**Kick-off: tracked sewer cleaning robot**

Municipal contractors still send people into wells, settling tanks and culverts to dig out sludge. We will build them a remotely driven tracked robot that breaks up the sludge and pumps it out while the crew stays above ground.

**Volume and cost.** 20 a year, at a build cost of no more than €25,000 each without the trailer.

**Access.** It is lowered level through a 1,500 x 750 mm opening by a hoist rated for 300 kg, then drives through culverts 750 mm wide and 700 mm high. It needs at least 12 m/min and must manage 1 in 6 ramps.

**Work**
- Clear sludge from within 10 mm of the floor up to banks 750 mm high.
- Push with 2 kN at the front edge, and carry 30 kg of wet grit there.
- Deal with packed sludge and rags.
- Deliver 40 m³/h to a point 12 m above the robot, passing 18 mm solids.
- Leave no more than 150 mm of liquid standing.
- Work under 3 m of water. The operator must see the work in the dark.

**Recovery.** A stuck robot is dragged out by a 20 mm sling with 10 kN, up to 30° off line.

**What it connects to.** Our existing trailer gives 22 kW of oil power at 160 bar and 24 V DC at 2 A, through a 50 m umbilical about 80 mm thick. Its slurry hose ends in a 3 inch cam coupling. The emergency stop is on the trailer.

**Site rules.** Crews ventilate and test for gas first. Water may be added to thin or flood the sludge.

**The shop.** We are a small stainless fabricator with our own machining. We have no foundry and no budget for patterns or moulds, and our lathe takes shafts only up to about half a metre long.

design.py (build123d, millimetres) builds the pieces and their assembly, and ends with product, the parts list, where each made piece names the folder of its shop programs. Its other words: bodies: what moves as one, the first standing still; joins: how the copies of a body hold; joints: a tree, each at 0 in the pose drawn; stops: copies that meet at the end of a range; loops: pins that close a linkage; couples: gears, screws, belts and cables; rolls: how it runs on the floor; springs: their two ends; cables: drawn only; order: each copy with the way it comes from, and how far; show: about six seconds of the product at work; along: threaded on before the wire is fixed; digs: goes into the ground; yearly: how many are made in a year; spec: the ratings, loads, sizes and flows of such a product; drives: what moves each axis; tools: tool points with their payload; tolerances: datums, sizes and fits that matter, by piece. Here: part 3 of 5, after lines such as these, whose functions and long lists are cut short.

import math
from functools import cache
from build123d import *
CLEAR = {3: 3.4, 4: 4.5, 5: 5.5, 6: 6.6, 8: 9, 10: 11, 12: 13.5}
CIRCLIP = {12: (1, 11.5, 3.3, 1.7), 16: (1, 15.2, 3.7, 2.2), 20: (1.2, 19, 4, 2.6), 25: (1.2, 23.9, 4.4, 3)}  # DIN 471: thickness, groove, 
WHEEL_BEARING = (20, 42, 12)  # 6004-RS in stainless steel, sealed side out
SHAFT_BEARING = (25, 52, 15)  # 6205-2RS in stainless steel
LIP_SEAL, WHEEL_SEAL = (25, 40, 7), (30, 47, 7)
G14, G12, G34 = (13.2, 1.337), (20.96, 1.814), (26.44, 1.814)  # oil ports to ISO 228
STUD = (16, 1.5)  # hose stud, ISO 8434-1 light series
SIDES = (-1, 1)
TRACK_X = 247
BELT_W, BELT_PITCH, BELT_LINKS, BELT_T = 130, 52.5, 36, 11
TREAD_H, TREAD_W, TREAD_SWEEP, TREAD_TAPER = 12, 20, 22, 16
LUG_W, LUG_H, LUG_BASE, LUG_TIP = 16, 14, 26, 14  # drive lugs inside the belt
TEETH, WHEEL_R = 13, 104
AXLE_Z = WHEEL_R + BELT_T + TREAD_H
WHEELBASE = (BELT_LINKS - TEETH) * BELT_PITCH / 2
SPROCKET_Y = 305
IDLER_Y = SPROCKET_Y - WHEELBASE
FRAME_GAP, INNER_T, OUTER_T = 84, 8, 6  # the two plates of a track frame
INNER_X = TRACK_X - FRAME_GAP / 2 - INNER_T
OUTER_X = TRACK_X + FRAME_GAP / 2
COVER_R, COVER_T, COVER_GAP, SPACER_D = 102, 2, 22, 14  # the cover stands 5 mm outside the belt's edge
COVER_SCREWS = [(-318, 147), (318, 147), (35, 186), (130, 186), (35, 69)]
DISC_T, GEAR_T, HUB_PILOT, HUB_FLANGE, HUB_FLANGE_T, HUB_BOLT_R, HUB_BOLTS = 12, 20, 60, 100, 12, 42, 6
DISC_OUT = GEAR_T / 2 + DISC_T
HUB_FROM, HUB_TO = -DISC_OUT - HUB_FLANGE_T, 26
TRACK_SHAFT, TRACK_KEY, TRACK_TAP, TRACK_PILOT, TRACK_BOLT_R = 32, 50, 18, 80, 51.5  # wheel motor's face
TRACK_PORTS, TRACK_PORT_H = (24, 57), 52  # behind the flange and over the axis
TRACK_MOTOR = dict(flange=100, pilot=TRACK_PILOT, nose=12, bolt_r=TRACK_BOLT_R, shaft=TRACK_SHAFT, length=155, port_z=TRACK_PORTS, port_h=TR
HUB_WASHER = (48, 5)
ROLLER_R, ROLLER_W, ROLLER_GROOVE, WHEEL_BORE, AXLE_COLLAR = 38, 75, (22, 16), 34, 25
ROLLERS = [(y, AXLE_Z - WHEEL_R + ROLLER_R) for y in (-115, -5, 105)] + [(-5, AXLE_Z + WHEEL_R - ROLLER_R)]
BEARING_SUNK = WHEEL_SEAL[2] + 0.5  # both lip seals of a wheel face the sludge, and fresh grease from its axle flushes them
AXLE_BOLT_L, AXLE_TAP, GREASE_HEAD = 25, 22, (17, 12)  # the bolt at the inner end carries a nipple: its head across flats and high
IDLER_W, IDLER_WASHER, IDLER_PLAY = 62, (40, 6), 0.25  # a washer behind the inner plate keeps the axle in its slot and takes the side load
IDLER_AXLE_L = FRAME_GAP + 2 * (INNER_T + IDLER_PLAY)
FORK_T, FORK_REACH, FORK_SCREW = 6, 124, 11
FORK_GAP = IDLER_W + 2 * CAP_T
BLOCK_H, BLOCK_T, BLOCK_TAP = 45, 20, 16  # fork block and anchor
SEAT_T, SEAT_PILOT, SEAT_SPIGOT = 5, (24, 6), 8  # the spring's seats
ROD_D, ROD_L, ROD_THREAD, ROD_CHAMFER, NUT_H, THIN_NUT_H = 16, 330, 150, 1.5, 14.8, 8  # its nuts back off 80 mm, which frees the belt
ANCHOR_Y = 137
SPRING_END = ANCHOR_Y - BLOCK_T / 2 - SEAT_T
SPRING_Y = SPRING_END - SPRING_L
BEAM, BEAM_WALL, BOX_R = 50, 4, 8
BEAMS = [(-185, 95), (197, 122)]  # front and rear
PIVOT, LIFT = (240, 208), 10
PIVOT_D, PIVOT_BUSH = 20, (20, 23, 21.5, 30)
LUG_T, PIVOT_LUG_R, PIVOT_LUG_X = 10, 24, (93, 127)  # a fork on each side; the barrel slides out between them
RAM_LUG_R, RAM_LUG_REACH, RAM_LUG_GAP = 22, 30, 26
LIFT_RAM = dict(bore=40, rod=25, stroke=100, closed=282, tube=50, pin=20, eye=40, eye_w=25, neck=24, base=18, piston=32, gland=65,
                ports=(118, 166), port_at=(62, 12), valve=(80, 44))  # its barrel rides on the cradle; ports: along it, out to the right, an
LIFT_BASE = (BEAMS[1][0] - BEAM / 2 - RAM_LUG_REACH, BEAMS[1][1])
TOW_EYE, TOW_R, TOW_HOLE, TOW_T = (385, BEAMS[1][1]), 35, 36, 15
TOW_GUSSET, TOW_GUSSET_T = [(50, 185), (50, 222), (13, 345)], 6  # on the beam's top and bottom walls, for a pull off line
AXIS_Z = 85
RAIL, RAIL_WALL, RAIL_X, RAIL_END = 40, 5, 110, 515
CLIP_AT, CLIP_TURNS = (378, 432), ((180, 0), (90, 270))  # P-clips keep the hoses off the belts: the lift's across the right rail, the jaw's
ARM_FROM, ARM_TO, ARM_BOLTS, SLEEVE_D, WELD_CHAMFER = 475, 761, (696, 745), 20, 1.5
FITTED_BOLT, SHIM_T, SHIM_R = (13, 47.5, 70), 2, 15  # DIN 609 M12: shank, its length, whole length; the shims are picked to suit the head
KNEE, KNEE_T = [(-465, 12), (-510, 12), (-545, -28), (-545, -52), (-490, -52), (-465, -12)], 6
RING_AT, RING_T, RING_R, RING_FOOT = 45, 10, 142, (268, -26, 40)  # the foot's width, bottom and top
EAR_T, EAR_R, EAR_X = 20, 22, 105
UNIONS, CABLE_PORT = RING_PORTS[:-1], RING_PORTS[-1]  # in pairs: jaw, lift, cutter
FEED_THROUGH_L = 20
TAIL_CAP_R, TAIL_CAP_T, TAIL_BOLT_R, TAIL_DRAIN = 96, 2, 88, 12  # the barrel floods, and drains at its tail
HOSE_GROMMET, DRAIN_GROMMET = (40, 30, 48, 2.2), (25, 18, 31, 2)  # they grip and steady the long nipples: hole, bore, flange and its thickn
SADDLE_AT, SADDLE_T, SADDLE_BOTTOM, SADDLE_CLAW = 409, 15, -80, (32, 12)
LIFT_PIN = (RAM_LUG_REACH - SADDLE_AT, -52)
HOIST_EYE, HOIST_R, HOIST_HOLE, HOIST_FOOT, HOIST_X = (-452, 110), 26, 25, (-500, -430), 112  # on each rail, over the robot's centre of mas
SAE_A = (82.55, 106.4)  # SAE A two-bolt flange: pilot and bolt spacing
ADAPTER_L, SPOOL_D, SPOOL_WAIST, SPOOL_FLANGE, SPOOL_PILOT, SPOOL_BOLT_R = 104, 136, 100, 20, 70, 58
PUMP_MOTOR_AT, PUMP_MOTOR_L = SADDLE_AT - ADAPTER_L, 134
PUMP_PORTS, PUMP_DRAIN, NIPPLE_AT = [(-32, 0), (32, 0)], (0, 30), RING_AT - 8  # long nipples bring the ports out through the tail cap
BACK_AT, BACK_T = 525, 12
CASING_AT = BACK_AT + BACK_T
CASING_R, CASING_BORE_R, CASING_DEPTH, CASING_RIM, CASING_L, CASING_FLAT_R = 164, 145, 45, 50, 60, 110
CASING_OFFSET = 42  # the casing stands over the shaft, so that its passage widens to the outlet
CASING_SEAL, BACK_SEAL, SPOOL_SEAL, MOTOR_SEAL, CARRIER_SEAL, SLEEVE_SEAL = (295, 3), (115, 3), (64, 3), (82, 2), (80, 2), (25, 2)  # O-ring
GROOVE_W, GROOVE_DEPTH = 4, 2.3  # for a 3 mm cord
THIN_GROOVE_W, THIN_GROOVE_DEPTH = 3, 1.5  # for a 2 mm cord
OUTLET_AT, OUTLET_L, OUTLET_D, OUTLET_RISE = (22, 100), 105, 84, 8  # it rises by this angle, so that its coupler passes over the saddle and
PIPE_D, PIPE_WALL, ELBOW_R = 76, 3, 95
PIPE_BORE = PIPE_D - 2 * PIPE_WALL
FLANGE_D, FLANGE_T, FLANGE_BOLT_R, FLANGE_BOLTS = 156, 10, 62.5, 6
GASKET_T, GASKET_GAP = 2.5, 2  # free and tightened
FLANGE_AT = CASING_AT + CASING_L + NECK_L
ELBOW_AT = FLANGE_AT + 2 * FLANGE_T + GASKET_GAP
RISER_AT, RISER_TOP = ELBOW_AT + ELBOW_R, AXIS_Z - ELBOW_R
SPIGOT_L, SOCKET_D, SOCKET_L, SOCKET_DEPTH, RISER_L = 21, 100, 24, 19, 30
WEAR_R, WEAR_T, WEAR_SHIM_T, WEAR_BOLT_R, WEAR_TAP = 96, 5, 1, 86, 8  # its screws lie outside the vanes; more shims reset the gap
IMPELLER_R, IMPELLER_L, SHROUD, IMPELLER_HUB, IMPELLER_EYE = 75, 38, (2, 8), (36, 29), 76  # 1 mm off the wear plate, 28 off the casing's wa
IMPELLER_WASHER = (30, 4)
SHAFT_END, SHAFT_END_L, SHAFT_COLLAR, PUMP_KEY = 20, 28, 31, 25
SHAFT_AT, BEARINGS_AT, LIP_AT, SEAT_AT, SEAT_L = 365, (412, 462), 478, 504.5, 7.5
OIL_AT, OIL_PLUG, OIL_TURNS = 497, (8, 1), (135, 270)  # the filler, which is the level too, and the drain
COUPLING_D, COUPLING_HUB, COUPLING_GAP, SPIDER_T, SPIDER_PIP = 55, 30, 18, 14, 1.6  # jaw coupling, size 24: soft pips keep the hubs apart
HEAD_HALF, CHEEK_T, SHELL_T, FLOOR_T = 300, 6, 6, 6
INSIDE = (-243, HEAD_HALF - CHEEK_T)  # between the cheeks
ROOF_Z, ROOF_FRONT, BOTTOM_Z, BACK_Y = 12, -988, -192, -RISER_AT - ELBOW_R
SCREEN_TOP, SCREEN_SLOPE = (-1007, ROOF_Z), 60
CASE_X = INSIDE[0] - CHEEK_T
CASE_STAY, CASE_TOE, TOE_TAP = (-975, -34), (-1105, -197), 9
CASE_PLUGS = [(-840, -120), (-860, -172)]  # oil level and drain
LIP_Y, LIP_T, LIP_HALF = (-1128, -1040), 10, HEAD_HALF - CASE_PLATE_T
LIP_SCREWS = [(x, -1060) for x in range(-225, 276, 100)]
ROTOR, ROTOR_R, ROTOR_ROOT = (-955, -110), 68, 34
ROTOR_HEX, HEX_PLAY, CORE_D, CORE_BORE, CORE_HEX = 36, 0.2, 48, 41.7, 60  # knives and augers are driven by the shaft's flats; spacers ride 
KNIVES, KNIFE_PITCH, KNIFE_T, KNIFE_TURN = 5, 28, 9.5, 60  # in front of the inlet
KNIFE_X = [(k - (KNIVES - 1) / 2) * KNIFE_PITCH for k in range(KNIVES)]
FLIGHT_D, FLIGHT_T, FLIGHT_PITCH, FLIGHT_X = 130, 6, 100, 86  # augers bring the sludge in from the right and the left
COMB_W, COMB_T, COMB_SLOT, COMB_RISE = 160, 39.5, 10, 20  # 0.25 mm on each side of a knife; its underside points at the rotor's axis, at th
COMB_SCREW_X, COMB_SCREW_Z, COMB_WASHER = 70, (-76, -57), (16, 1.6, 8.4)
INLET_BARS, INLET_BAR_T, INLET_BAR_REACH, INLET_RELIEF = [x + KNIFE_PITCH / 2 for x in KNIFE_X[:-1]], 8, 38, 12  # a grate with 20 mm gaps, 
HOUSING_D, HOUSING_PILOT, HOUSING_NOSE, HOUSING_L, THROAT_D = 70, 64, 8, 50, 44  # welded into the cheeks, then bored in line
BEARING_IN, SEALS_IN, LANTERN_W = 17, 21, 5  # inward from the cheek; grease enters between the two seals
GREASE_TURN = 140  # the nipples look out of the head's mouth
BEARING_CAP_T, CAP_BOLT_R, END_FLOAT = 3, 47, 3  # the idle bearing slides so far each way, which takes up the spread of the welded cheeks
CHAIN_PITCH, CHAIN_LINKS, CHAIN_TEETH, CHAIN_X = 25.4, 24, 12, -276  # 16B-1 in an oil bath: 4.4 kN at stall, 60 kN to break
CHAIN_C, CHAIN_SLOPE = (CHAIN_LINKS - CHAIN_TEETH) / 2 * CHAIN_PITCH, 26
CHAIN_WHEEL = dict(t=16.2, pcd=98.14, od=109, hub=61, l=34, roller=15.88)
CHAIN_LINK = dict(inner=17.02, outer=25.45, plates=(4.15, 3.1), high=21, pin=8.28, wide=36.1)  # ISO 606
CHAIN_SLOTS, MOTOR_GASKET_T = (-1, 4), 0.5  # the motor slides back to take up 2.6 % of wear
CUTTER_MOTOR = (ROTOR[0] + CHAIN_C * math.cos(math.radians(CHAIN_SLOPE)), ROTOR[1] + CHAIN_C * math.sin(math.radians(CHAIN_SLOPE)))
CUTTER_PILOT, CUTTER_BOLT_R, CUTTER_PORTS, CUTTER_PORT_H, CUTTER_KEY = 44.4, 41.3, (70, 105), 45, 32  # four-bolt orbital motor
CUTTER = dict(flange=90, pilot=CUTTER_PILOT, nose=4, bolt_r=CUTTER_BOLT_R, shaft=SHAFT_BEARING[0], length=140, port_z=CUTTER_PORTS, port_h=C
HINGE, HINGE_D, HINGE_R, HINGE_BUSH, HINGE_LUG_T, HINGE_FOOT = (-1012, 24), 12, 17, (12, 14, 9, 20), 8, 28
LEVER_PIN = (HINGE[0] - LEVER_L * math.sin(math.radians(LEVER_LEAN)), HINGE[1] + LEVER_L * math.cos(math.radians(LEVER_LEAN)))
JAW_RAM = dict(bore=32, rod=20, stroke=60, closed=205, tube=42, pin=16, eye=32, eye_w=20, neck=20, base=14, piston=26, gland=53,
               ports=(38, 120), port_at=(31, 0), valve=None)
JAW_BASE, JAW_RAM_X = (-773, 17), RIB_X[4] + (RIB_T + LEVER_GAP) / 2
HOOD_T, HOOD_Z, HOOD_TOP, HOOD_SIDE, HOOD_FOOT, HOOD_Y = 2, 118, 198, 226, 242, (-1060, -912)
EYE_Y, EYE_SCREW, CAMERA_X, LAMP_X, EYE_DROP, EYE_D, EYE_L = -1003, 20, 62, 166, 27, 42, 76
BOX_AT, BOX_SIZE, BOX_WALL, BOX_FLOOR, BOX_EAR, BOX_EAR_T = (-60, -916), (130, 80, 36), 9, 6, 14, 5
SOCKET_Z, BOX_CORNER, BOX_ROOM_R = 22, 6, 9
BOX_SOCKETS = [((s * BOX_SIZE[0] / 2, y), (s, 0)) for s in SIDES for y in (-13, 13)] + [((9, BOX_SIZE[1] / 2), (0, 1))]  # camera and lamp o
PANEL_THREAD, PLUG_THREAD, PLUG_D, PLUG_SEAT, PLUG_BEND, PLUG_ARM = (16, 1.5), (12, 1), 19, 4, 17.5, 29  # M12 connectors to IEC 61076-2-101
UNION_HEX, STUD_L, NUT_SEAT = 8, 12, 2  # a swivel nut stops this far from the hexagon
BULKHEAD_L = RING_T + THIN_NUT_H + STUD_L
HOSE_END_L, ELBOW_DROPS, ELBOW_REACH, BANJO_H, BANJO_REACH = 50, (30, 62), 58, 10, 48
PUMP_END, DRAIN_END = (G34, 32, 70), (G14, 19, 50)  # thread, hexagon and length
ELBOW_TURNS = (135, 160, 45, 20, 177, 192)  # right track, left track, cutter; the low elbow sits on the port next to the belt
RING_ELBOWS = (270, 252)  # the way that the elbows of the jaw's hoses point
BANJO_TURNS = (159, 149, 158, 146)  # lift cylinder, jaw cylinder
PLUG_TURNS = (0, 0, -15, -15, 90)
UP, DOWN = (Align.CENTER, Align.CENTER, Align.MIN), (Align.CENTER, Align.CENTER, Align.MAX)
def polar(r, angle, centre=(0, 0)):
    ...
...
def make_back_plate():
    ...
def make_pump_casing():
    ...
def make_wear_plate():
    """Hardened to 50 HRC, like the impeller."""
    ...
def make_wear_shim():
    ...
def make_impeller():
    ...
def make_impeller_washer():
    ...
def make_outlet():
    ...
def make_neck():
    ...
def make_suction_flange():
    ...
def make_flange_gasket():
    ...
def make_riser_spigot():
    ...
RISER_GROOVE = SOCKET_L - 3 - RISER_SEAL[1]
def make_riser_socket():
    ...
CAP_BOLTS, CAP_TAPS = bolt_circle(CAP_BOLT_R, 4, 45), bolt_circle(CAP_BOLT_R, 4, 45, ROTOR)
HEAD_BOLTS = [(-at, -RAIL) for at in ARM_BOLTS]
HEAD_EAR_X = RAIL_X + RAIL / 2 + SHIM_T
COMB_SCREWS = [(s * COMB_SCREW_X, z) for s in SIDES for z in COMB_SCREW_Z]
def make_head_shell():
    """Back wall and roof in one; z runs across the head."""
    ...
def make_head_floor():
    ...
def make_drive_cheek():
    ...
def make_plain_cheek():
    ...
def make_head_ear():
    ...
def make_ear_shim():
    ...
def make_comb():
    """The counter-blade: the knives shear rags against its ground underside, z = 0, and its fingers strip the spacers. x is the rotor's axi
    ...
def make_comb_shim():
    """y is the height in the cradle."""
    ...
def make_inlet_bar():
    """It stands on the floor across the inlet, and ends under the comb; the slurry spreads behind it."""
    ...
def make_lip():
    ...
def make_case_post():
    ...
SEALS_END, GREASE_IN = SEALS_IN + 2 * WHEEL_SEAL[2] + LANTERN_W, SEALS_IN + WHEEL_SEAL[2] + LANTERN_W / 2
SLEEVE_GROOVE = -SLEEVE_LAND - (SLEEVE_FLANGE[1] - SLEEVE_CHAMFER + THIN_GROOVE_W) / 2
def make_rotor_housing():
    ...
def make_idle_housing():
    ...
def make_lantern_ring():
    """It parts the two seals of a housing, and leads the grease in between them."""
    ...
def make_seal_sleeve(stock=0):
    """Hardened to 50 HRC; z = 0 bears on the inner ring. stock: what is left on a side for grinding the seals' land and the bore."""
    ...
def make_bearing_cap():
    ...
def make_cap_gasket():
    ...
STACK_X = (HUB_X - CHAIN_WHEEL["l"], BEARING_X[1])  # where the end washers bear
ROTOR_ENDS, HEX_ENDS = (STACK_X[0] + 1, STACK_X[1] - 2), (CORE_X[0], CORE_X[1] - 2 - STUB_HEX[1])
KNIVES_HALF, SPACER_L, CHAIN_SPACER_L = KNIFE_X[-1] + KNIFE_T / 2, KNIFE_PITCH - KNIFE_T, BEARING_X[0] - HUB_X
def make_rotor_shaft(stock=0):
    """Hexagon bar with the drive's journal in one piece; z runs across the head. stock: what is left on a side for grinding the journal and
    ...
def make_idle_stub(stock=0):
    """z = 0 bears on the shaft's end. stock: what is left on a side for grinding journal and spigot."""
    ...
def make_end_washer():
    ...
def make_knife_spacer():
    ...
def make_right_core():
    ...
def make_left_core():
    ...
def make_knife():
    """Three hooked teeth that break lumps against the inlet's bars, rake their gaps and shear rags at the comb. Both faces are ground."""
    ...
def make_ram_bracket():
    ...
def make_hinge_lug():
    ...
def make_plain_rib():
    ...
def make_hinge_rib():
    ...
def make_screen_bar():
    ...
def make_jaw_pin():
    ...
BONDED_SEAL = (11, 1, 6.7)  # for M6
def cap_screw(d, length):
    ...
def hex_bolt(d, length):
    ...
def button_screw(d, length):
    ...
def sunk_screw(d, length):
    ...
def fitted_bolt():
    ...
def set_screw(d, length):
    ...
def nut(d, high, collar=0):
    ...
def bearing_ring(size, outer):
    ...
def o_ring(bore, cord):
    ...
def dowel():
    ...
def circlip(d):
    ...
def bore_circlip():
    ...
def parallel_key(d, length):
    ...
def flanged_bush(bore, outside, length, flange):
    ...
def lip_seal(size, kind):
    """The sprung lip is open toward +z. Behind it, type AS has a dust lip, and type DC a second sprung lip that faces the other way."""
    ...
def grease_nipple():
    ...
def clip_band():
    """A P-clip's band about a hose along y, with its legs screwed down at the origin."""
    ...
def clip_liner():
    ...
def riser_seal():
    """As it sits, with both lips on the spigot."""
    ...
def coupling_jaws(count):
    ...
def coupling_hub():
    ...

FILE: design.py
def coupling_spider():
    with BuildPart() as p:
        add(washer(COUPLING_D - 2, SPIDER_T, SHAFT_END + 2))
        extrude(coupling_jaws(8), SPIDER_T, mode=Mode.SUBTRACT)
        with Locations(*[(x, y, SPIDER_T / 2) for x, y in bolt_circle(COUPLING_D / 2 - 6, 4, 45)]):
            Cylinder(2, SPIDER_T + 2 * SPIDER_PIP)
    return p.part


def auger_flight(turns, left_hand):
    """It winds up along z from the +x side of the core."""
    with BuildPart() as p:
        with BuildSketch(Plane.XZ):
            with Locations((CORE_D / 2 + 0.2, 0)):
                Rectangle((FLIGHT_D - CORE_D) / 2 - 0.2, FLIGHT_T, align=Align.MIN)
        sweep(path=Edge.make_helix(FLIGHT_PITCH, turns * FLIGHT_PITCH, CORE_D / 2, lefthand=left_hand), is_frenet=True)
    return p.part


def motor_gasket():
    with BuildPart() as p:
        with BuildSketch():
            RectangleRounded(CUTTER["flange"], CUTTER["flange"], 14)
            holes([(0, 0)], CUTTER_PILOT + 0.6)
            holes(bolt_circle(CUTTER_BOLT_R, 4, 45), CLEAR[10])
        extrude(amount=MOTOR_GASKET_T)
    return p.part


def face_seal_seat():
    """The carbide ring in its rubber cup."""
    return sleeve(LIP_SEAL[1] + 1, SEAT_L, LIP_SEAL[0] + 2)


def face_seal_bellows():
    r, length = LIP_SEAL[0] / 2, CASING_AT - SEAT_AT - SEAT_L
    with BuildPart() as p:
        revolve(section((r + 1, 0), (r + 4, 0), (r + 4, 2), (r + 7, 2), (r + 7, length), (r - 0.4, length), (r - 0.4, 8), (r + 1, 8), edge=0), Axis.Z)
    return p.part


def grommet(hole, bore, flange, t):
    with BuildPart() as p:
        with Locations((0, 0, t / 2), (0, 0, -TAIL_CAP_T - t / 2)):
            Cylinder(flange / 2, t)
        fillet(p.edges(), 0.4 * t)
        Cylinder(hole / 2, TAIL_CAP_T, align=DOWN)
        Hole(bore / 2)
        fillet([e for e in p.edges().filter_by(GeomType.CIRCLE) if abs(e.radius - bore / 2) < 0.01], 0.2 * t)
    return p.part


def panel_socket(length):
    """Its flange seals on z = 0, and its leads leave at the foot of its thread."""
    with BuildPart() as p:
        Cylinder(PANEL_THREAD[0] / 2, length, align=DOWN)
        add(hex_prism(PLUG_D, 0, PLUG_SEAT))
        ports([(0, 0, PLUG_SEAT)], PLUG_THREAD, 9)
    return p.part


def feed_through():
    """A potted body with a socket at each end; no wire is bare."""
    with BuildPart() as p:
        add(panel_socket(FEED_THROUGH_L))
        ports([facing((0, 0, -FEED_THROUGH_L), (0, 0, -1))], PLUG_THREAD, 9)
    return p.part


def cable_plug(bend):
    """It screws in below z = 0; the cable leaves along z, or is bent toward +x."""
    with BuildPart() as p:
        Cylinder(PLUG_THREAD[0] / 2, 8, align=DOWN)
        Cylinder(PLUG_D / 2 + 0.5, 5.5, align=UP)
        Cylinder(PLUG_D / 2 - 1, PLUG_BEND + (PLUG_D / 2 if bend else 0), align=UP)
        with Locations(Pos(0, 0, PLUG_BEND) * Rot(0, bend, 0)):
            Cylinder(PLUG_D / 2 - 2, PLUG_ARM, align=UP)
    return p.part


def pipe_elbow():
    """It starts along z and turns toward +x."""
    with BuildPart() as p:
        with BuildSketch():
            Circle(PIPE_D / 2)
            Circle(PIPE_BORE / 2, mode=Mode.SUBTRACT)
        revolve(axis=Axis((ELBOW_R, 0, 0), (0, 1, 0)), revolution_arc=90)
    return p.part


def belt_places():
    """Each link of the belt, about the sprocket's axis: its y points outward from the belt's inner face."""
    arc, places = TEETH * BELT_PITCH / 2, []
    for s in (k * BELT_PITCH for k in range(BELT_LINKS)):
        lower, along = divmod(s, WHEELBASE + arc)
        place = Pos(-min(along, WHEELBASE), 0) * Rot(0, 0, max(along - WHEELBASE, 0) * 180 / arc) * Pos(0, WHEEL_R)
        places.append(Pos(-WHEELBASE, 0) * Rot(0, 0, 180) * place if lower else place)
    return places


def rubber_track():
    half, top = BELT_W / 2, BELT_T + TREAD_H
    with BuildPart() as link:
        with BuildSketch(Plane.XZ.offset(4 - BELT_T)):  # a chevron of the tread
            SlotArc(Edge.make_three_point_arc((TREAD_SWEEP / 2, -half), (-TREAD_SWEEP / 2, 0), (TREAD_SWEEP / 2, half)), TREAD_W)
        extrude(amount=-TREAD_H - 4)
        with BuildSketch(Plane.YZ):  # it runs out toward the edges
            Polygon((0, 1 - half), (BELT_T + 1, 1 - half), (top, TREAD_TAPER - half), (top, half - TREAD_TAPER), (BELT_T + 1, half - 1), (0, half - 1), align=None)
        extrude(amount=BELT_PITCH, both=True, mode=Mode.INTERSECT)
        with BuildSketch():  # the drive lug
            Polygon((-LUG_TIP / 2, -LUG_H), (LUG_TIP / 2, -LUG_H), (LUG_BASE / 2, 2), (-LUG_BASE / 2, 2), align=None)
        extrude(amount=LUG_W / 2, both=True)
    with BuildPart() as p:
        with BuildSketch():
            with Locations((-WHEELBASE / 2, 0)):
                SlotCenterToCenter(WHEELBASE, 2 * (WHEEL_R + BELT_T))
                SlotCenterToCenter(WHEELBASE, 2 * WHEEL_R, mode=Mode.SUBTRACT)
        extrude(amount=half, both=True)
        with Locations(*belt_places()):
            add(link.part)
        split(bisect_by=Plane.XZ.offset(AXLE_Z), keep=Keep.BOTTOM)  # the tread lies flat on the floor
    return p.part


def ports(places, thread, depth=14):
    with Locations(*places):
        Cylinder(thread[0] / 2, depth, align=DOWN, mode=Mode.SUBTRACT)


def orbital_motor(flange, pilot, nose, bolt_r, shaft, length, port_z, port_h):
    """The case of an orbital motor: its face lies at z = 0, its ports look along +y."""
    with BuildPart() as p:
        with BuildSketch():
            RectangleRounded(flange, flange, 14)
        extrude(amount=-22)
        Cylinder(port_h - 3, length - 14, align=DOWN)
        Cylinder(port_h - 7, length, align=DOWN)
        Cylinder(pilot / 2, nose, align=UP)
        with Locations((0, port_h / 2, -sum(port_z) / 2)):
            Box(36, port_h, port_z[1] - port_z[0] + 32)
        with Locations((0, 0, nose)):
            Cylinder(shaft / 2 + 4.05, 50, align=DOWN, mode=Mode.SUBTRACT)
        ports(bolt_circle(bolt_r, 4, 45), (10, 1.5), 18)
        ports([facing((0, port_h, -z), (0, 1, 0)) for z in port_z], G12)
    return p.part


def motor_shaft(d, nose, shoulder, end, key_z, key_l, tap=0):
    start = nose - 49.9
    with BuildPart() as p:
        revolve(section((0, start), (d / 2 + 4, start), (d / 2 + 4, shoulder), (d / 2, shoulder), (d / 2, end), (0, end)), Axis.Z)
        key_seat(d, key_z, key_l)
        if tap:
            blind_taps([(0, 0, end)], 8, tap)
    return p.part


TRACK_SHOULDER = TRACK_X + HUB_FROM - INNER_X
TRACK_SHAFT_END, TRACK_KEY_Z = TRACK_X + HUB_TO - INNER_X - 2, TRACK_SHOULDER + 29
COUPLING_AT = SHAFT_AT - COUPLING_GAP - COUPLING_HUB
PUMP_SHOULDER, NIPPLE_L = COUPLING_AT - PUMP_MOTOR_AT, PUMP_MOTOR_AT - PUMP_MOTOR_L - NIPPLE_AT
PUMP_KEY_Z = PUMP_SHOULDER + COUPLING_HUB / 2


def gear_motor():
    with BuildPart() as p:
        with BuildSketch():
            for s in SIDES:
                add(lug((0, s * SAE_A[1] / 2), 12, (-s * 42, s * 22), (s * 42, s * 22)))
            Circle(47.5)
            holes(SAE_BOLTS, CLEAR[10])
        extrude(amount=-14)
        with BuildSketch(Plane.XY.offset(-14)):
            RectangleRounded(112, 86, 22)
        extrude(amount=14 - PUMP_MOTOR_L)
        Cylinder(SAE_A[0] / 2, 6, align=UP)
        with Locations((0, 0, 6)):
            Cylinder(SHAFT_END / 2 + 4.05, 50, align=DOWN, mode=Mode.SUBTRACT)
        ports([facing((x, y, -PUMP_MOTOR_L), (0, 0, -1)) for x, y in PUMP_PORTS], G34, 16)
        ports([facing((*PUMP_DRAIN, -PUMP_MOTOR_L), (0, 0, -1))], G14)
    return p.part

def ram_ports(ram):
    """The faces of a cylinder's two oil ports."""
    return [Pos(x, -ram["port_at"][0], ram["port_at"][1]) * Rot(90, 0, 0) for x in ram["ports"]]


def along_ram(d, start, end, mode=Mode.ADD):
    with Locations(facing((start, 0, 0), (1, 0, 0))):
        Cylinder(d / 2, end - start, align=UP, mode=mode)


def ram_eye(ram, x, way):
    with Locations((x + way * ram["neck"] / 2, 0, 0)):
        Box(ram["neck"], ram["eye_w"], 0.8 * ram["eye"])
    with Locations(facing((x, 0, 0), (0, 1, 0))):
        Cylinder(ram["eye"] / 2, ram["eye_w"])
        Cylinder(ram["pin"] / 2 + 0.1, ram["eye_w"], mode=Mode.SUBTRACT)


def ram_barrel(ram):
    front = ram["closed"] - ram["neck"] - 12
    start, end = ram["neck"] + ram["base"], front - ram["gland"] + ram["piston"]  # of the bore
    with BuildPart() as p:
        along_ram(ram["tube"], ram["neck"], front)
        chamfer(p.edges().filter_by(GeomType.CIRCLE), 2)
        out, high = ram["port_at"]
        if ram["valve"]:  # the double load-holding valve, and its pipes to both sides of the piston
            with Locations((sum(ram["ports"]) / 2, -out, high)):
                Box(ram["valve"][0], out, ram["valve"][1], align=(Align.CENTER, Align.MIN, Align.CENTER))
            with Locations(facing((start, -ram["tube"] / 2 - 3, 0), (1, 0, 0))):
                Cylinder(5, end - start, align=UP)
        else:
            with Locations(*ram_ports(ram)):
                Cylinder(G14[0] / 2 + 4, out, align=DOWN)
        ports(ram_ports(ram), G14, 12)
        along_ram(ram["bore"], start, end, Mode.SUBTRACT)
        along_ram(ram["rod"] + 0.1, front - ram["gland"], front, Mode.SUBTRACT)
        ram_eye(ram, 0, 1)
    return p.part


def ram_rod(ram):
    tail = ram["neck"] + ram["base"]
    with BuildPart() as p:
        along_ram(ram["bore"] - 0.1, tail, tail + ram["piston"])
        along_ram(ram["rod"], tail, ram["closed"] - ram["neck"] + 2)
        ram_eye(ram, ram["closed"], -1)
    return p.part


def roller_chain():
    """The closed chain: one wheel turns about the origin, the other about x = CHAIN_C."""
    r, run, wrap = CHAIN_WHEEL["pcd"] / 2, CHAIN_C / CHAIN_PITCH, CHAIN_TEETH / 2
    pins = []
    for k in range(CHAIN_LINKS):
        lower, s = divmod(k, run + wrap)
        x, y = (s * CHAIN_PITCH, r) if s < run else polar(r, 90 - (s - run) * 180 / wrap, (CHAIN_C, 0))
        pins.append(Vector(CHAIN_C - x, -y) if lower else Vector(x, y))
    links = [Location((a + b) / 2, (0, 0, math.degrees(math.atan2(b.Y - a.Y, b.X - a.X)))) for a, b in zip(pins, pins[1:] + pins[:1])]
    with BuildPart() as p:
        with Locations(*pins):
            Cylinder(CHAIN_WHEEL["roller"] / 2, CHAIN_LINK["inner"] + 2)
            Cylinder(CHAIN_LINK["pin"] / 2, CHAIN_LINK["wide"])
        for gap, t, plates in zip((CHAIN_LINK["inner"], CHAIN_LINK["outer"]), CHAIN_LINK["plates"], (links[::2], links[1::2])):
            with BuildSketch(Plane.XY.offset(gap / 2), Plane.XY.offset(-gap / 2 - t)):
                with Locations(*plates):
                    SlotCenterToCenter(CHAIN_PITCH, CHAIN_LINK["high"])
            extrude(amount=t)
    return p.part


def chain_wheel():
    """The teeth are centred on z = 0, the hub points along +z, a gap and the keyway along +x."""
    w = CHAIN_WHEEL
    root, tip, side, seat = w["od"] / 2 - CHAIN_PITCH / 2, w["od"] / 2, w["t"] / 2, w["roller"] / 2 + 0.1
    with BuildSketch() as gap:
        with Locations((w["pcd"] / 2, 0)):
            Circle(seat)
            Polygon(polar(seat, 115), polar(seat, 245), (9, -13.4), (9, 13.4), align=None)
    with BuildPart() as p:
        revolve(section((12.5, -side), (root, -side), (tip, 2.5 - side), (tip, side - 2.5), (root, side), (w["hub"] / 2, side), (w["hub"] / 2, w["l"] - side), (12.5, w["l"] - side)), Axis.Z)
        with BuildSketch():
            with PolarLocations(0, CHAIN_TEETH):
                add(gap.sketch)
        extrude(amount=side, both=True, mode=Mode.SUBTRACT)
        keyway(25)
        ports([facing((0, w["hub"] / 2, w["l"] / 2), (0, 1, 0))], (6, 1), w["hub"] / 2)
    return p.part


def swivel_nut():
    """The nut of a hose end, from z = 0 up."""
    add(hex_prism(19, 0, 16))
    Cylinder(STUD[0] / 2, STUD_L - NUT_SEAT, align=UP, mode=Mode.SUBTRACT)


def ferrule(tip, way, d=20, length=28):
    with Locations(facing(tip, way)):
        Cylinder(d / 2, length, align=DOWN)


def hose_end():
    with BuildPart() as p:
        swivel_nut()
        with Locations((0, 0, 16)):
            Cylinder(6, 8, align=UP)
        ferrule((0, 0, HOSE_END_L), (0, 0, 1))
    return p.part


def hose_elbow(drop):
    """A swept end that leaves along +x."""
    with BuildPart() as p:
        swivel_nut()
        with BuildLine():
            FilletPolyline((0, 0, 15), (0, 0, drop), (ELBOW_REACH - 20, 0, drop), radius=14)
        with BuildSketch(Plane.XY.offset(15)):
            Circle(6)
        sweep()
        ferrule((ELBOW_REACH, 0, drop), (1, 0, 0))
    return p.part


def banjo_end():
    with BuildPart() as p:
        revolve(section((0, -8), (G14[0] / 2, -8), (G14[0] / 2, 0), (10, 0), (11.5, 4), (11.5, 14), (10, 18), (0, 18), edge=0), Axis.Z)
        add(hex_prism(19, 18, 5))
        ferrule((BANJO_REACH, 0, BANJO_H), (1, 0, 0), 9, BANJO_REACH)
        ferrule((BANJO_REACH, 0, BANJO_H), (1, 0, 0), length=26)
    return p.part


def long_nipple(thread, across):
    """Its shoulder seals on the port at z = 0; hexagon and hose stud stand outside the tail cap."""
    with BuildPart() as p:
        Cylinder(thread[0] / 2, STUD_L, align=DOWN)
        Cylinder(across / 2, NIPPLE_L, align=UP)
        add(hex_prism(across, NIPPLE_L, UNION_HEX))
        Cylinder(thread[0] / 2, NIPPLE_L + UNION_HEX + STUD_L, align=UP)
        Hole(thread[0] / 2 - 3.7)
    return p.part


def swivel_end(thread, across, length):
    with BuildPart() as p:
        add(hex_prism(across, 0, 18))
        Cylinder(thread[0] / 2 - 2, length, align=UP)
        ferrule((0, 0, length), (0, 0, 1), across, length - 24)
        Cylinder(thread[0] / 2, STUD_L - NUT_SEAT, align=UP, mode=Mode.SUBTRACT)
    return p.part


def union(thread, across, length):
    """A hose stud above a hexagon, and a longer thread or a port's thread below it."""
    with BuildPart() as p:
        Cylinder(thread[0] / 2, length, align=DOWN)
        add(hex_prism(across, 0, UNION_HEX))
        Cylinder(STUD[0] / 2, UNION_HEX + STUD_L, align=UP)
        Hole(4)
    return p.part


def eye_housing():
    """A camera's or lamp's housing: it hangs under z = 0 and looks along -y."""
    with BuildPart() as p:
        with BuildSketch():
            RectangleRounded(2 * EYE_SCREW + 10, 22, 4)
        extrude(amount=-8)
        with Locations(facing((0, 0, -EYE_DROP), (0, -1, 0))):
            Cylinder(EYE_D / 2, EYE_L)
            with Locations((0, 0, -EYE_L / 2)):
                Cylinder(6, 10, align=DOWN)
            with Locations((0, 0, EYE_L / 2)):
                Cylinder(EYE_D / 2 - 4, 5, align=DOWN, mode=Mode.SUBTRACT)
        ports([(s * EYE_SCREW, 0) for s in SIDES], (5, 0.8), 8)
    return p.part


def eye_window():
    with BuildPart() as p:
        with Locations(facing((0, 5 - EYE_L / 2, -EYE_DROP), (0, -1, 0))):
            Cylinder(EYE_D / 2 - 4, 4, align=UP)
    return p.part


# ================================================================ places
def across(way, x, y=0, z=0, turn=0):
    """z points across the robot, to the left if way is 1; x points to the tail, raised by turn."""
    return Plane(origin=(x, y, z), x_dir=(0, *polar(1, turn)), z_dir=(way, 0, 0)).location


def outward(s, x, y=0, z=0):
    """On side s, x from the middle: z points outward and y up."""
    return Plane(origin=(s * x, y, z), x_dir=(0, s, 0), z_dir=(s, 0, 0)).location


def plate(s, x, t):
    """For a side plate drawn in (y, z), on side s from x to x + t."""
    return across(1, x if s > 0 else -x - t)


CRADLE = Pos(0, *PIVOT) * Rot(-LIFT, 0, 0)


def station(at, x=0, z=0, way=1):
    """On the cradle, from the pump's axis: z points forward, or back if way is -1, and y up."""
    return CRADLE * Plane(origin=(x, -at, AXIS_Z + z), x_dir=(way, 0, 0), z_dir=(0, -way, 0)).location


def lying(point, up, x=(1, 0, 0)):
    return CRADLE * Plane(origin=point, x_dir=x, z_dir=up).location


def in_cradle(x, y, z):
    return (CRADLE * Pos(x, y, z)).position


def ram_places(ram, base, tip):
    """The barrel's and the rod's place between two pins, with the ports to the right."""
    reach = tip - base
    barrel = Plane(origin=base, x_dir=reach, z_dir=(0, reach.Z, -reach.Y)).location
    return barrel, barrel * Pos(reach.length - ram["closed"], 0, 0)


def rearward(x, y, way=1):
    """On a track's middle line: z points to the tail, or forward if way is -1."""
    return Pos(x, y, AXLE_Z) * Rot(-90 * way, 0, 0)


def rise(z):
    return Pos(0, 0, z)


TRACKS = [s * TRACK_X for s in SIDES]
SPROCKETS = [outward(s, TRACK_X, SPROCKET_Y, AXLE_Z) for s in SIDES]
IDLERS = [outward(s, TRACK_X, IDLER_Y, AXLE_Z) for s in SIDES]
TRACK_MOTORS = [outward(s, INNER_X, SPROCKET_Y, AXLE_Z) for s in SIDES]
WHEELS = [(x, y, z, ROLLER_W) for x in TRACKS for y, z in ROLLERS] + [(x, IDLER_Y, AXLE_Z, IDLER_W) for x in TRACKS]
WHEEL_FACES = [across(v, x + v * width / 2, y, z) for x, y, z, width in WHEELS for v in SIDES]
FORK_LEGS = [across(v, x + v * FORK_GAP / 2, IDLER_Y, AXLE_Z) for x in TRACKS for v in SIDES]
BLOCK_Y, NUT_Y = IDLER_Y + FORK_REACH, SPRING_Y - SEAT_T - SEAT_PILOT[1] - NUT_H
GREASE_BOLTS = [across(-s, s * INNER_X, y, z) for s in SIDES for y, z in ROLLERS] + [place * facing((0, 0, -IDLER_AXLE_L / 2 - IDLER_WASHER[1]), (0, 0, -1)) for place in IDLERS]
LIFT_FOOT, LIFT_TIP = in_cradle(0, *LIFT_PIN), Vector(0, *LIFT_BASE)
LIFT_BARREL, LIFT_ROD = ram_places(LIFT_RAM, LIFT_FOOT, LIFT_TIP)
JAW_FOOT, JAW_TIP = in_cradle(JAW_RAM_X, *JAW_BASE), in_cradle(JAW_RAM_X, *LEVER_PIN)
JAW_BARREL, JAW_ROD = ram_places(JAW_RAM, JAW_FOOT, JAW_TIP)
PUMP_MOTOR = station(PUMP_MOTOR_AT)
OIL_PLUGS = [station(0) * radial(SPOOL_WAIST / 2, turn, OIL_AT) for turn in OIL_TURNS]
OUTLET = station(BACK_AT, OUTLET_AT[0], CASING_OFFSET + OUTLET_AT[1], -1) * Rot(-OUTLET_RISE, 0, 0)
CLIPS = [CRADLE * outward(s, RAIL_X + RAIL / 2, -at) * Rot(0, 0, turn) for s, turns in zip(SIDES, CLIP_TURNS) for at, turn in zip(CLIP_AT, turns)]
ROTOR_TURN = CHAIN_SLOPE + 90  # a gap of each chain wheel lies under a roller
HOUSINGS = [CRADLE * across(s, x, *ROTOR, GREASE_TURN) for s, x in zip(SIDES, INSIDE)]
ROTOR_SHAFT, COMB = CRADLE * across(1, 0, *ROTOR, ROTOR_TURN), CRADLE * Pos(0, *ROTOR) * Rot(COMB_RISE, 0, 0)
SHAFT_ENDS = [CRADLE * across(s, x, *ROTOR) for s, x in zip(SIDES, STACK_X)]
CORES = [CRADLE * across(s, s * KNIVES_HALF, *ROTOR, ROTOR_TURN) for s in SIDES]
COMB_SEATS = [lying((x, BACK_Y, z), (0, 1, 0)) for x, z in COMB_SCREWS]
GREASE_POINTS = [place * rise(GREASE_HEAD[1]) for place in GREASE_BOLTS] + [place * radial(HOUSING_D / 2, 0, -GREASE_IN) for place in HOUSINGS]
CAP_SEAT, STAY_SEAT = CRADLE * across(1, HEAD_HALF, *ROTOR), CRADLE * across(-1, -HEAD_HALF, *CASE_STAY)
CUTTER_CASE = CRADLE * outward(-1, -INSIDE[0] - MOTOR_GASKET_T, *CUTTER_MOTOR)
CUTTER_SHAFT = CRADLE * across(-1, INSIDE[0], *CUTTER_MOTOR, ROTOR_TURN)
CHAIN_WHEELS = [CRADLE * across(1, CHAIN_X, *at, ROTOR_TURN) for at in (ROTOR, CUTTER_MOTOR)]
COUPLING_HUBS = [station(COUPLING_AT), station(SHAFT_AT + COUPLING_HUB) * Rot(180, 0, 0)]
FLIGHTS = [CRADLE * across(s, s * FLIGHT_X, *ROTOR, ROTOR_TURN) for s in SIDES]
SCREEN_UP, SCREEN_IN = Vector(0, *polar(1, SCREEN_SLOPE)), Vector(0, *polar(1, SCREEN_SLOPE - 90))
BOX = CRADLE * Pos(*BOX_AT, ROOF_Z)
EYES = {x: [CRADLE * Pos(s * x, EYE_Y, HOOD_Z - HOOD_T) for s in SIDES] for x in (CAMERA_X, LAMP_X)}
BOX_PORTS = [BOX * facing((*at, SOCKET_Z), (*way, 0)) for at, way in BOX_SOCKETS]
BOX_PLUGS = [BOX * Plane(origin=(*at, SOCKET_Z), x_dir=(0, 0, 1), z_dir=(*way, 0)).location * Rot(0, 0, turn) * rise(PLUG_SEAT) for (at, way), turn in zip(BOX_SOCKETS, PLUG_TURNS)]
RING_PORT = station(RING_AT, *CABLE_PORT, -1)
RING_PLUGS = [RING_PORT * rise(PLUG_SEAT), station(RING_AT + FEED_THROUGH_L, *CABLE_PORT)]

BULKHEADS = [station(RING_AT + RING_T, x, z) for x, z in UNIONS]
FRONT_ENDS = [place * rise(UNION_HEX + NUT_SEAT) for place in BULKHEADS[len(RING_ELBOWS):]]
REAR_ENDS = [station(RING_AT - THIN_NUT_H - NUT_SEAT, x, z, -1) for x, z in UNIONS]
MOTOR_PORTS = [motor * Pos(0, TRACK_PORT_H, -z) * Rot(-90, 0, 0) for motor in TRACK_MOTORS for z in TRACK_PORTS]
MOTOR_PORTS += [CUTTER_CASE * Pos(0, CUTTER_PORT_H, -z) * Rot(-90, 0, 0) for z in CUTTER_PORTS]
ELBOWS = [port * rise(UNION_HEX + NUT_SEAT) * Rot(0, 0, turn) for port, turn in zip(MOTOR_PORTS, ELBOW_TURNS)]
ELBOWS += [place * rise(UNION_HEX + NUT_SEAT) * Rot(0, 0, turn) for place, turn in zip(BULKHEADS, RING_ELBOWS)]
BANJO_PORTS = [barrel * port for barrel, ram in ((LIFT_BARREL, LIFT_RAM), (JAW_BARREL, JAW_RAM)) for port in ram_ports(ram)]
BANJOS = [port * Rot(0, 0, turn) for port, turn in zip(BANJO_PORTS, BANJO_TURNS)]
NIPPLES = [station(PUMP_MOTOR_AT - PUMP_MOTOR_L, x, z, -1) for x, z in (*PUMP_PORTS, PUMP_DRAIN)]
NIPPLE_ENDS = [place * rise(NIPPLE_L + UNION_HEX + NUT_SEAT) for place in NIPPLES]

if __name__ == "__main__":
    # pieces with many copies are built once
    inner_plate, outer_plate, track_cover, spacer, belt = make_inner_plate(), make_outer_plate(), make_track_cover(), make_cover_spacer(), rubber_track()
    disc, gear, hub, hub_washer, idler_hub = make_wheel_disc(), make_sprocket_gear(), make_sprocket_hub(), make_hub_washer(), make_idler_hub()
    roller, roller_axle, idler_axle, dirt_cap = make_roller(), make_roller_axle(), make_idler_axle(), make_dirt_cap()
    fork_leg, fork_block, anchor, rod, seat, spring = make_fork_leg(), make_fork_block(), make_anchor(), make_tension_rod(), make_spring_seat(), make_recoil_spring()
    track_motor, track_shaft = orbital_motor(**TRACK_MOTOR), motor_shaft(TRACK_SHAFT, TRACK_MOTOR["nose"], TRACK_SHOULDER, TRACK_SHAFT_END, TRACK_KEY_Z, TRACK_KEY, TRACK_TAP)
    wheel_outer, wheel_inner = bearing_ring(WHEEL_BEARING, True), bearing_ring(WHEEL_BEARING, False)
    shaft_outer, shaft_inner, seal = bearing_ring(SHAFT_BEARING, True), bearing_ring(SHAFT_BEARING, False), lip_seal(LIP_SEAL, "AS")
    wheel_seal, stop_tube, tow_gusset, pivot_shaft, lifting_eye, ear_shim = lip_seal(WHEEL_SEAL, "A"), make_stop_tube(), make_tow_gusset(), make_pivot_shaft(), make_lifting_eye(), make_ear_shim()
    coupling, inlet_bar, case_post, head_bolt, comb_washer = coupling_hub(), make_inlet_bar(), make_case_post(), fitted_bolt(), washer(*COMB_WASHER)
    oil_seal, lantern_ring, seal_sleeve, sleeve_ring, end_washer = lip_seal(WHEEL_SEAL, "DC"), make_lantern_ring(), make_seal_sleeve(), o_ring(*SLEEVE_SEAL), make_end_washer()
    grease_bolt, nipple, idler_washer, band, liner, bore_clip = make_grease_bolt(), grease_nipple(), make_idler_washer(), clip_band(), clip_liner(), bore_circlip()
    beam, foot, pivot_lug, ram_lug, lift_pin = make_cross_beam(), make_beam_foot(), make_pivot_lug(), make_ram_lug(), make_lift_pin()
    rail, arm, arm_sleeve, knee, pivot_ear, flange = make_rail(), make_arm(), make_arm_sleeve(), make_knee_plate(), make_pivot_ear(), make_suction_flange()
    head_ear, ram_bracket, hinge_lug, knife, knife_spacer = make_head_ear(), make_ram_bracket(), make_hinge_lug(), make_knife(), make_knife_spacer()
    plain_rib, hinge_rib, bar, jaw_pin = make_plain_rib(), make_hinge_rib(), make_screen_bar(), make_jaw_pin()
    clip, pivot_bush, hinge_bush = {d: circlip(d) for d in CIRCLIP}, flanged_bush(*PIVOT_BUSH), flanged_bush(*HINGE_BUSH)
    track_key, pump_key, cutter_key = parallel_key(TRACK_SHAFT, TRACK_KEY), parallel_key(SHAFT_END, PUMP_KEY), parallel_key(SHAFT_BEARING[0], CUTTER_KEY)
    elbow, wheel, eye, window = pipe_elbow(), chain_wheel(), eye_housing(), eye_window()
    socket, angled_plug = panel_socket(BOX_WALL), cable_plug(90)
    bulkhead, adapter, straight_end, banjo = union(STUD, 22, BULKHEAD_L), union(G12, 27, 12), hose_end(), banjo_end()
    short_elbow, long_elbow = (hose_elbow(drop) for drop in ELBOW_DROPS)
    pump_nipple, pump_end, hose_grommet, mesh_nut = long_nipple(*PUMP_END[:2]), swivel_end(*PUMP_END), grommet(*HOSE_GROMMET), nut(5, 4.7)
    tension_nut, lock_nut, arm_nut, flange_nut, foot_dowel = nut(ROD_D, NUT_H), nut(ROD_D, THIN_NUT_H), nut(12, 10.8, 3.6), nut(8, 6.8, 2.4), dowel()
    assembly = Compound(children=[
        *[across(1, 0, y, z) * beam for y, z in BEAMS],  # Cross beam
        *[outward(s, BEAM_L / 2, y, z) * foot for s in SIDES for y, z in BEAMS],  # Beam foot
        *[plate(s, x, LUG_T) * pivot_lug for s in SIDES for x in PIVOT_LUG_X],  # Pivot lug
        *[frame * plate(s, RAM_LUG_GAP / 2, LUG_T) * Pos(*at) * Rot(0, 0, turn) * ram_lug for frame, at, turn in ((Pos(), LIFT_BASE, 0), (CRADLE, LIFT_PIN, 180)) for s in SIDES],  # Ram lug
        across(1, -TOW_T / 2) * make_tow_eye(),  # Tow eye-1
        *[rise(BEAMS[1][1] + z) * tow_gusset for z in (BEAM / 2, -BEAM / 2 - TOW_GUSSET_T)],  # Tow gusset
        *[outward(s, BEAM_L / 2, y, z) * foot_dowel for s in SIDES for y, z in CHASSIS_DOWELS],  # Foot dowel
        *[across(-s, s * BEAM_L / 2, y, z) * cap_screw(8, 16) for s in SIDES for y, z in CHASSIS_BOLTS],  # Chassis screw

        *[plate(s, INNER_X, INNER_T) * inner_plate for s in SIDES],  # Inner plate
        *[plate(s, OUTER_X, OUTER_T) * outer_plate for s in SIDES],  # Outer plate
        *[outward(s, OUTER_X + OUTER_T, y, z) * spacer for s in SIDES for y, z in COVER_SCREWS],  # Cover spacer
        *[plate(s, OUTER_X + OUTER_T + COVER_GAP, COVER_T) * track_cover for s in SIDES],  # Track cover
        *[outward(s, OUTER_X + OUTER_T + COVER_GAP + COVER_T, y, z) * button_screw(6, 30) for s in SIDES for y, z in COVER_SCREWS],  # Cover screw
        *[across(1, x, SPROCKET_Y, AXLE_Z) * belt for x in TRACKS],  # Rubber track
        *[place * track_motor for place in TRACK_MOTORS],  # Track motor
        *[place * track_shaft for place in TRACK_MOTORS],  # Track motor shaft
        *[place * key_place(TRACK_SHAFT, TRACK_KEY_Z) * track_key for place in TRACK_MOTORS],  # Track key
        *[place * Pos(a, b, INNER_T) * hex_bolt(10, 25) for place in TRACK_MOTORS for a, b in MOTOR_BOLTS],  # Track motor bolt
        *[place * hub for place in SPROCKETS],  # Sprocket hub
        *[place * rise(-GEAR_T / 2) * gear for place in SPROCKETS],  # Sprocket gear
        *[place * rise(z) * disc for place in SPROCKETS + IDLERS for z in (-DISC_OUT, GEAR_T / 2)],  # Wheel disc
        *[place * Pos(a, b, DISC_OUT) * cap_screw(8, 55) for place in SPROCKETS for a, b in HUB_HOLES],  # Sprocket screw
        *[place * rise(HUB_TO) * hub_washer for place in SPROCKETS],  # Hub washer
        *[place * rise(HUB_TO + HUB_WASHER[1]) * hex_bolt(8, 20) for place in SPROCKETS],  # Hub bolt
        *[place * idler_hub for place in IDLERS],  # Idler hub
        *[place * facing((a, b, v * DISC_OUT), (0, 0, v)) * cap_screw(8, 25) for place in IDLERS for v, third in zip(SIDES, (HUB_HOLES[::2], HUB_HOLES[1::2])) for a, b in third],  # Idler screw
        *[place * idler_axle for place in IDLERS],  # Idler axle
        *[across(1, x, y, z) * roller for x in TRACKS for y, z in ROLLERS],  # Roller
        *[across(1, x, y, z) * roller_axle for x in TRACKS for y, z in ROLLERS],  # Roller axle
        *[place * rise(-BEARING_SUNK - WHEEL_BEARING[2]) * wheel_outer for place in WHEEL_FACES],  # Wheel bearing outer ring
        *[place * rise(-BEARING_SUNK - WHEEL_BEARING[2]) * wheel_inner for place in WHEEL_FACES],  # Wheel bearing inner ring
        *[place * rise(-WHEEL_SEAL[2]) * wheel_seal for place in WHEEL_FACES],  # Wheel seal
        *[place * dirt_cap for place in WHEEL_FACES],  # Dirt cap
        *[outward(s, OUTER_X + OUTER_T, y, z) * hex_bolt(10, AXLE_BOLT_L) for s in SIDES for y, z in ROLLERS],  # Axle bolt
        *[place * rise(-IDLER_WASHER[1]) * idler_washer for place in GREASE_BOLTS[len(SIDES) * len(ROLLERS):]],  # Idler washer
        *[place * grease_bolt for place in GREASE_BOLTS],  # Grease bolt
        *[place * nipple for place in GREASE_POINTS],  # Grease nipple
        *[place * fork_leg for place in FORK_LEGS],  # Fork leg
        *[place * Pos(a, b, FORK_T) * sunk_screw(6, 16) for place in FORK_LEGS for a, b in FORK_BOLTS],  # Fork screw
        *[rearward(x, BLOCK_Y) * fork_block for x in TRACKS],  # Fork block
        *[rearward(x, BLOCK_Y - BLOCK_T / 2) * rod for x in TRACKS],  # Tension rod
        *[rearward(x, y) * lock_nut for x in TRACKS for y in (BLOCK_Y + BLOCK_T / 2, NUT_Y - THIN_NUT_H)],  # Lock nut
        *[rearward(x, NUT_Y) * tension_nut for x in TRACKS],  # Tension nut
        *[rearward(x, y, way) * seat for x in TRACKS for y, way in ((SPRING_Y, 1), (SPRING_END, -1))],  # Spring seat
        *[rearward(x, SPRING_Y) * spring for x in TRACKS],  # Recoil spring
        *[rearward(x, SPRING_END - SEAT_SPIGOT, -1) * stop_tube for x in TRACKS],  # Stop tube
        *[rearward(x, ANCHOR_Y) * anchor for x in TRACKS],  # Anchor
        *[across(v * s, s * x, y, z) * hex_bolt(8, 20) for s in SIDES for v, x in zip(SIDES, (INNER_X, OUTER_X + OUTER_T)) for y, z in ANCHOR_BOLTS],  # Anchor bolt

        *[across(1, s * PIVOT_X, *PIVOT) * pivot_shaft for s in SIDES],  # Pivot shaft
        *[across(1, *at) * lift_pin for at in (LIFT_TIP, LIFT_FOOT)],  # Lift pin
        *[across(s, x + s * span / 2, y, z) * clip[PIVOT_D] for span, (x, y, z) in (*[(PIVOT_SPAN, (v * PIVOT_X, *PIVOT)) for v in SIDES], (LIFT_SPAN, LIFT_TIP), (LIFT_SPAN, LIFT_FOOT)) for s in SIDES],  # Circlip 20
        LIFT_BARREL * ram_barrel(LIFT_RAM),  # Lift cylinder-1
        LIFT_ROD * ram_rod(LIFT_RAM),  # Lift rod-1
        *[lying((s * RAIL_X, -RING_AT - RING_T, 0), (0, -1, 0), (s, 0, 0)) * rail for s in SIDES],  # Rail
        *[station(ARM_FROM, s * RAIL_X, -AXIS_Z - RAIL) * arm for s in SIDES],  # Arm
        *[CRADLE * outward(s, RAIL_X - RAIL / 2, y, z) * arm_sleeve for s in SIDES for y, z in HEAD_BOLTS],  # Arm sleeve
        *[CRADLE * plate(s, RAIL_X + RAIL / 2, KNEE_T) * knee for s in SIDES],  # Knee plate
        *[CRADLE * plate(s, HOIST_X, LUG_T) * lifting_eye for s in SIDES],  # Lifting eye
        station(RING_AT) * make_tail_ring(),  # Tail ring-1
        *[CRADLE * plate(s, EAR_X, EAR_T) * pivot_ear for s in SIDES],  # Pivot ear
        *[CRADLE * outward(s, EAR_X + EAR_T) * pivot_bush for s in SIDES],  # Pivot bush
        station(SADDLE_AT) * make_saddle(),  # Saddle-1
        station(RING_AT) * make_barrel(),  # Barrel-1
        station(RING_AT - TAIL_CAP_T) * make_tail_cap(),  # Tail cap-1

        *[station(RING_AT - TAIL_CAP_T, x, z, -1) * cap_screw(6, 12) for x, z in TAIL_BOLTS],  # Tail screw
        *[station(RING_AT - TAIL_CAP_T, x, z, -1) * hose_grommet for x, z in PUMP_PORTS],  # Hose grommet
        station(RING_AT - TAIL_CAP_T, *PUMP_DRAIN, -1) * grommet(*DRAIN_GROMMET),  # Drain grommet-1

        PUMP_MOTOR * gear_motor(),  # Pump motor-1
        PUMP_MOTOR * motor_shaft(SHAFT_END, 6, PUMP_SHOULDER, PUMP_SHOULDER + COUPLING_HUB, PUMP_KEY_Z, PUMP_KEY),  # Pump motor shaft-1
        *[station(PUMP_MOTOR_AT - 14, x, z, -1) * cap_screw(10, 30) for x, z in SAE_BOLTS],  # Pump motor screw
        PUMP_MOTOR * make_motor_adapter(),  # Motor adapter-1
        *[station(PUMP_MOTOR_AT, x, z, -1) * cap_screw(8, 130) for x, z in SPOOL_BOLTS],  # Adapter screw
        *[place * coupling for place in COUPLING_HUBS],  # Coupling
        station(SHAFT_AT - (COUPLING_GAP + SPIDER_T) / 2) * coupling_spider(),  # Coupling spider-1
        *[station(0) * key_place(SHAFT_END, z) * pump_key for z in (PUMP_MOTOR_AT + PUMP_KEY_Z, *SHAFT_KEYS)],  # Pump key
        station(0) * make_bearing_spool(),  # Bearing spool-1
        station(0) * make_pump_shaft(),  # Pump shaft-1
        *[place * shaft_outer for place in [station(at) for at in BEARINGS_AT] + [h * rise(-BEARING_IN) for h in HOUSINGS]],  # Shaft bearing outer ring
        *[place * shaft_inner for place in [station(at) for at in BEARINGS_AT] + [h * rise(-BEARING_IN) for h in HOUSINGS]],  # Shaft bearing inner ring
        station(LIP_AT) * seal,  # Lip seal-1
        station(BEARINGS_AT[0], way=-1) * clip[SHAFT_BEARING[0]],  # Circlip 25-1
        *[place * bore_clip for place in (station(BEARINGS_AT[0], way=-1), HOUSINGS[0] * rise(SHAFT_BEARING[2] - BEARING_IN))],  # Bore circlip
        station(0) * make_seal_carrier(),  # Seal carrier-1
        station(CARRIER_GROOVE + THIN_GROOVE_W / 2) * o_ring(*CARRIER_SEAL),  # Carrier O-ring-1
        station(SEAT_AT) * face_seal_seat(),  # Face seal seat-1
        station(SEAT_AT + SEAT_L) * face_seal_bellows(),  # Face seal bellows-1
        *[place * set_screw(OIL_PLUG[0], 8) for place in OIL_PLUGS + [CRADLE * across(1, INSIDE[0], *at) for at in CASE_PLUGS]],  # Oil plug
        station(SPOOL_GROOVE + GROOVE_W / 2) * o_ring(*SPOOL_SEAL),  # Spool O-ring-1
        station(BACK_AT - GROOVE_DEPTH + BACK_SEAL[1] / 2) * o_ring(*BACK_SEAL),  # Back plate O-ring-1
        PUMP_MOTOR * rise(MOTOR_GROOVE + THIN_GROOVE_W / 2) * o_ring(*MOTOR_SEAL),  # Motor O-ring-1
        station(BACK_AT, 0, CASING_OFFSET) * make_back_plate(),  # Back plate-1
        *[station(CASING_AT, x, z) * sunk_screw(8, 20) for x, z in BACK_TAPS],  # Back plate screw
        OUTLET * make_outlet(),  # Outlet-1
        station(CASING_AT) * make_impeller(),  # Impeller-1
        station(CASING_AT + IMPELLER_HUB[1]) * make_impeller_washer(),  # Impeller washer-1
        station(CASING_AT + IMPELLER_HUB[1] + IMPELLER_WASHER[1]) * hex_bolt(8, 16),  # Impeller bolt-1
        station(CASING_AT - GROOVE_DEPTH + CASING_SEAL[1] / 2, 0, CASING_OFFSET) * o_ring(*CASING_SEAL),  # Casing O-ring-1
        station(CASING_AT, 0, CASING_OFFSET) * make_pump_casing(),  # Pump casing-1
        *[station(BACK_AT, x, CASING_OFFSET + z, -1) * cap_screw(6, 25) for x, z in CASING_HOLES],  # Casing screw
        station(CASING_AT + CASING_DEPTH, way=-1) * make_wear_shim(),  # Wear shim-1
        station(CASING_AT + CASING_DEPTH - WEAR_SHIM_T, way=-1) * make_wear_plate(),  # Wear plate-1
        *[station(CASING_AT + CASING_DEPTH - WEAR_SHIM_T - WEAR_T, x, z, -1) * sunk_screw(5, 12) for x, z in WEAR_BOLTS],  # Wear plate screw
        station(CASING_AT + CASING_L) * make_neck(),  # Neck-1
        *[station(at) * flange for at in (FLANGE_AT, ELBOW_AT - FLANGE_T)],  # Suction flange
        station(FLANGE_AT + FLANGE_T + (GASKET_GAP - GASKET_T) / 2) * make_flange_gasket(),  # Flange gasket-1
        *[station(ELBOW_AT, x, z) * hex_bolt(8, 35) for x, z in FLANGE_HOLES],  # Flange bolt
        *[station(FLANGE_AT, x, z, -1) * flange_nut for x, z in FLANGE_HOLES],  # Flange nut
        lying((0, -ELBOW_AT, AXIS_Z), (0, -1, 0), (0, 0, -1)) * elbow,  # Pipe elbow-1
        lying((0, -RISER_AT, RISER_TOP - RISER_L), (0, 0, -1), (0, -1, 0)) * elbow,  # Pipe elbow-2
        CRADLE * Pos(0, -RISER_AT, RISER_TOP - SPIGOT_L) * make_riser_spigot(),  # Riser spigot-1
        CRADLE * Pos(0, -RISER_AT, RISER_TOP - RISER_L) * make_riser_socket(),  # Riser socket-1
        CRADLE * Pos(0, -RISER_AT, RISER_TOP - RISER_L + RISER_GROOVE) * riser_seal(),  # Riser seal-1

        CRADLE * across(1, 0) * make_head_shell(),  # Head shell-1
        CRADLE * rise(BOTTOM_Z) * make_head_floor(),  # Head floor-1
        CRADLE * across(1, CASE_X) * make_drive_cheek(),  # Drive cheek-1
        CRADLE * across(1, INSIDE[1]) * make_plain_cheek(),  # Plain cheek-1
        *[CRADLE * plate(s, HEAD_EAR_X, LUG_T) * head_ear for s in SIDES],  # Head ear
        *[CRADLE * plate(s, RAIL_X + RAIL / 2, SHIM_T) * ear_shim for s in SIDES],  # Ear shim
        *[CRADLE * outward(s, HEAD_EAR_X + LUG_T, y, z) * head_bolt for s in SIDES for y, z in HEAD_BOLTS],  # Head bolt
        *[CRADLE * across(-s, s * (RAIL_X - RAIL / 2), y, z) * arm_nut for s in SIDES for y, z in HEAD_BOLTS],  # Head nut
        COMB * make_comb(),  # Comb-1
        lying((0, BACK_Y - SHELL_T, 0), (0, -1, 0)) * make_comb_shim(),  # Comb shim-1
        *[place * comb_washer for place in COMB_SEATS],  # Comb washer
        *[place * rise(COMB_WASHER[1]) * cap_screw(8, 25) for place in COMB_SEATS],  # Comb screw
        *[CRADLE * across(1, x - INLET_BAR_T / 2) * inlet_bar for x in INLET_BARS],  # Inlet bar
        CRADLE * rise(BOTTOM_Z - LIP_T) * make_lip(),  # Lip-1
        *[lying((x, y, BOTTOM_Z - LIP_T), (0, 0, -1)) * sunk_screw(6, 16) for x, y in LIP_SCREWS],  # Lip screw
        HOUSINGS[0] * make_rotor_housing(),  # Rotor housing-1
        HOUSINGS[1] * make_idle_housing(),  # Idle housing-1
        *[place * rise(-SEALS_END) * Rot(180, 0, 0) * rise(-WHEEL_SEAL[2]) * wheel_seal for place in HOUSINGS],  # Rotor seal
        *[place * rise(-GREASE_IN - LANTERN_W / 2) * lantern_ring for place in HOUSINGS],  # Lantern ring
        *[place * rise(-SEALS_IN - WHEEL_SEAL[2]) * oil_seal for place in HOUSINGS],  # Oil seal
        *[place * rise(-BEARING_IN) * seal_sleeve for place in HOUSINGS],  # Seal sleeve
        *[place * rise(SLEEVE_GROOVE - BEARING_IN + THIN_GROOVE_W / 2) * sleeve_ring for place in HOUSINGS],  # Sleeve O-ring
        CAP_SEAT * rise((GASKET_GAP - GASKET_T) / 2) * make_cap_gasket(),  # Cap gasket-1
        CAP_SEAT * rise(GASKET_GAP) * make_bearing_cap(),  # Bearing cap-1
        STAY_SEAT * washer(*BONDED_SEAL),  # Bonded seal-1
        *[CAP_SEAT * Pos(a, b, GASKET_GAP + BEARING_CAP_T) * button_screw(6, 12) for a, b in CAP_BOLTS],  # Bearing cap screw
        ROTOR_SHAFT * make_rotor_shaft(),  # Rotor shaft-1
        ROTOR_SHAFT * rise(HEX_ENDS[1]) * make_idle_stub(),  # Idle stub-1
        *[ROTOR_SHAFT * Pos(0, 0, x - KNIFE_T / 2) * Rot(0, 0, k * KNIFE_TURN) * knife for k, x in enumerate(KNIFE_X)],  # Knife
        *[ROTOR_SHAFT * rise(x + KNIFE_T / 2) * knife_spacer for x in KNIFE_X[:-1]],  # Knife spacer
        CORES[0] * make_right_core(),  # Right core-1
        CORES[1] * make_left_core(),  # Left core-1
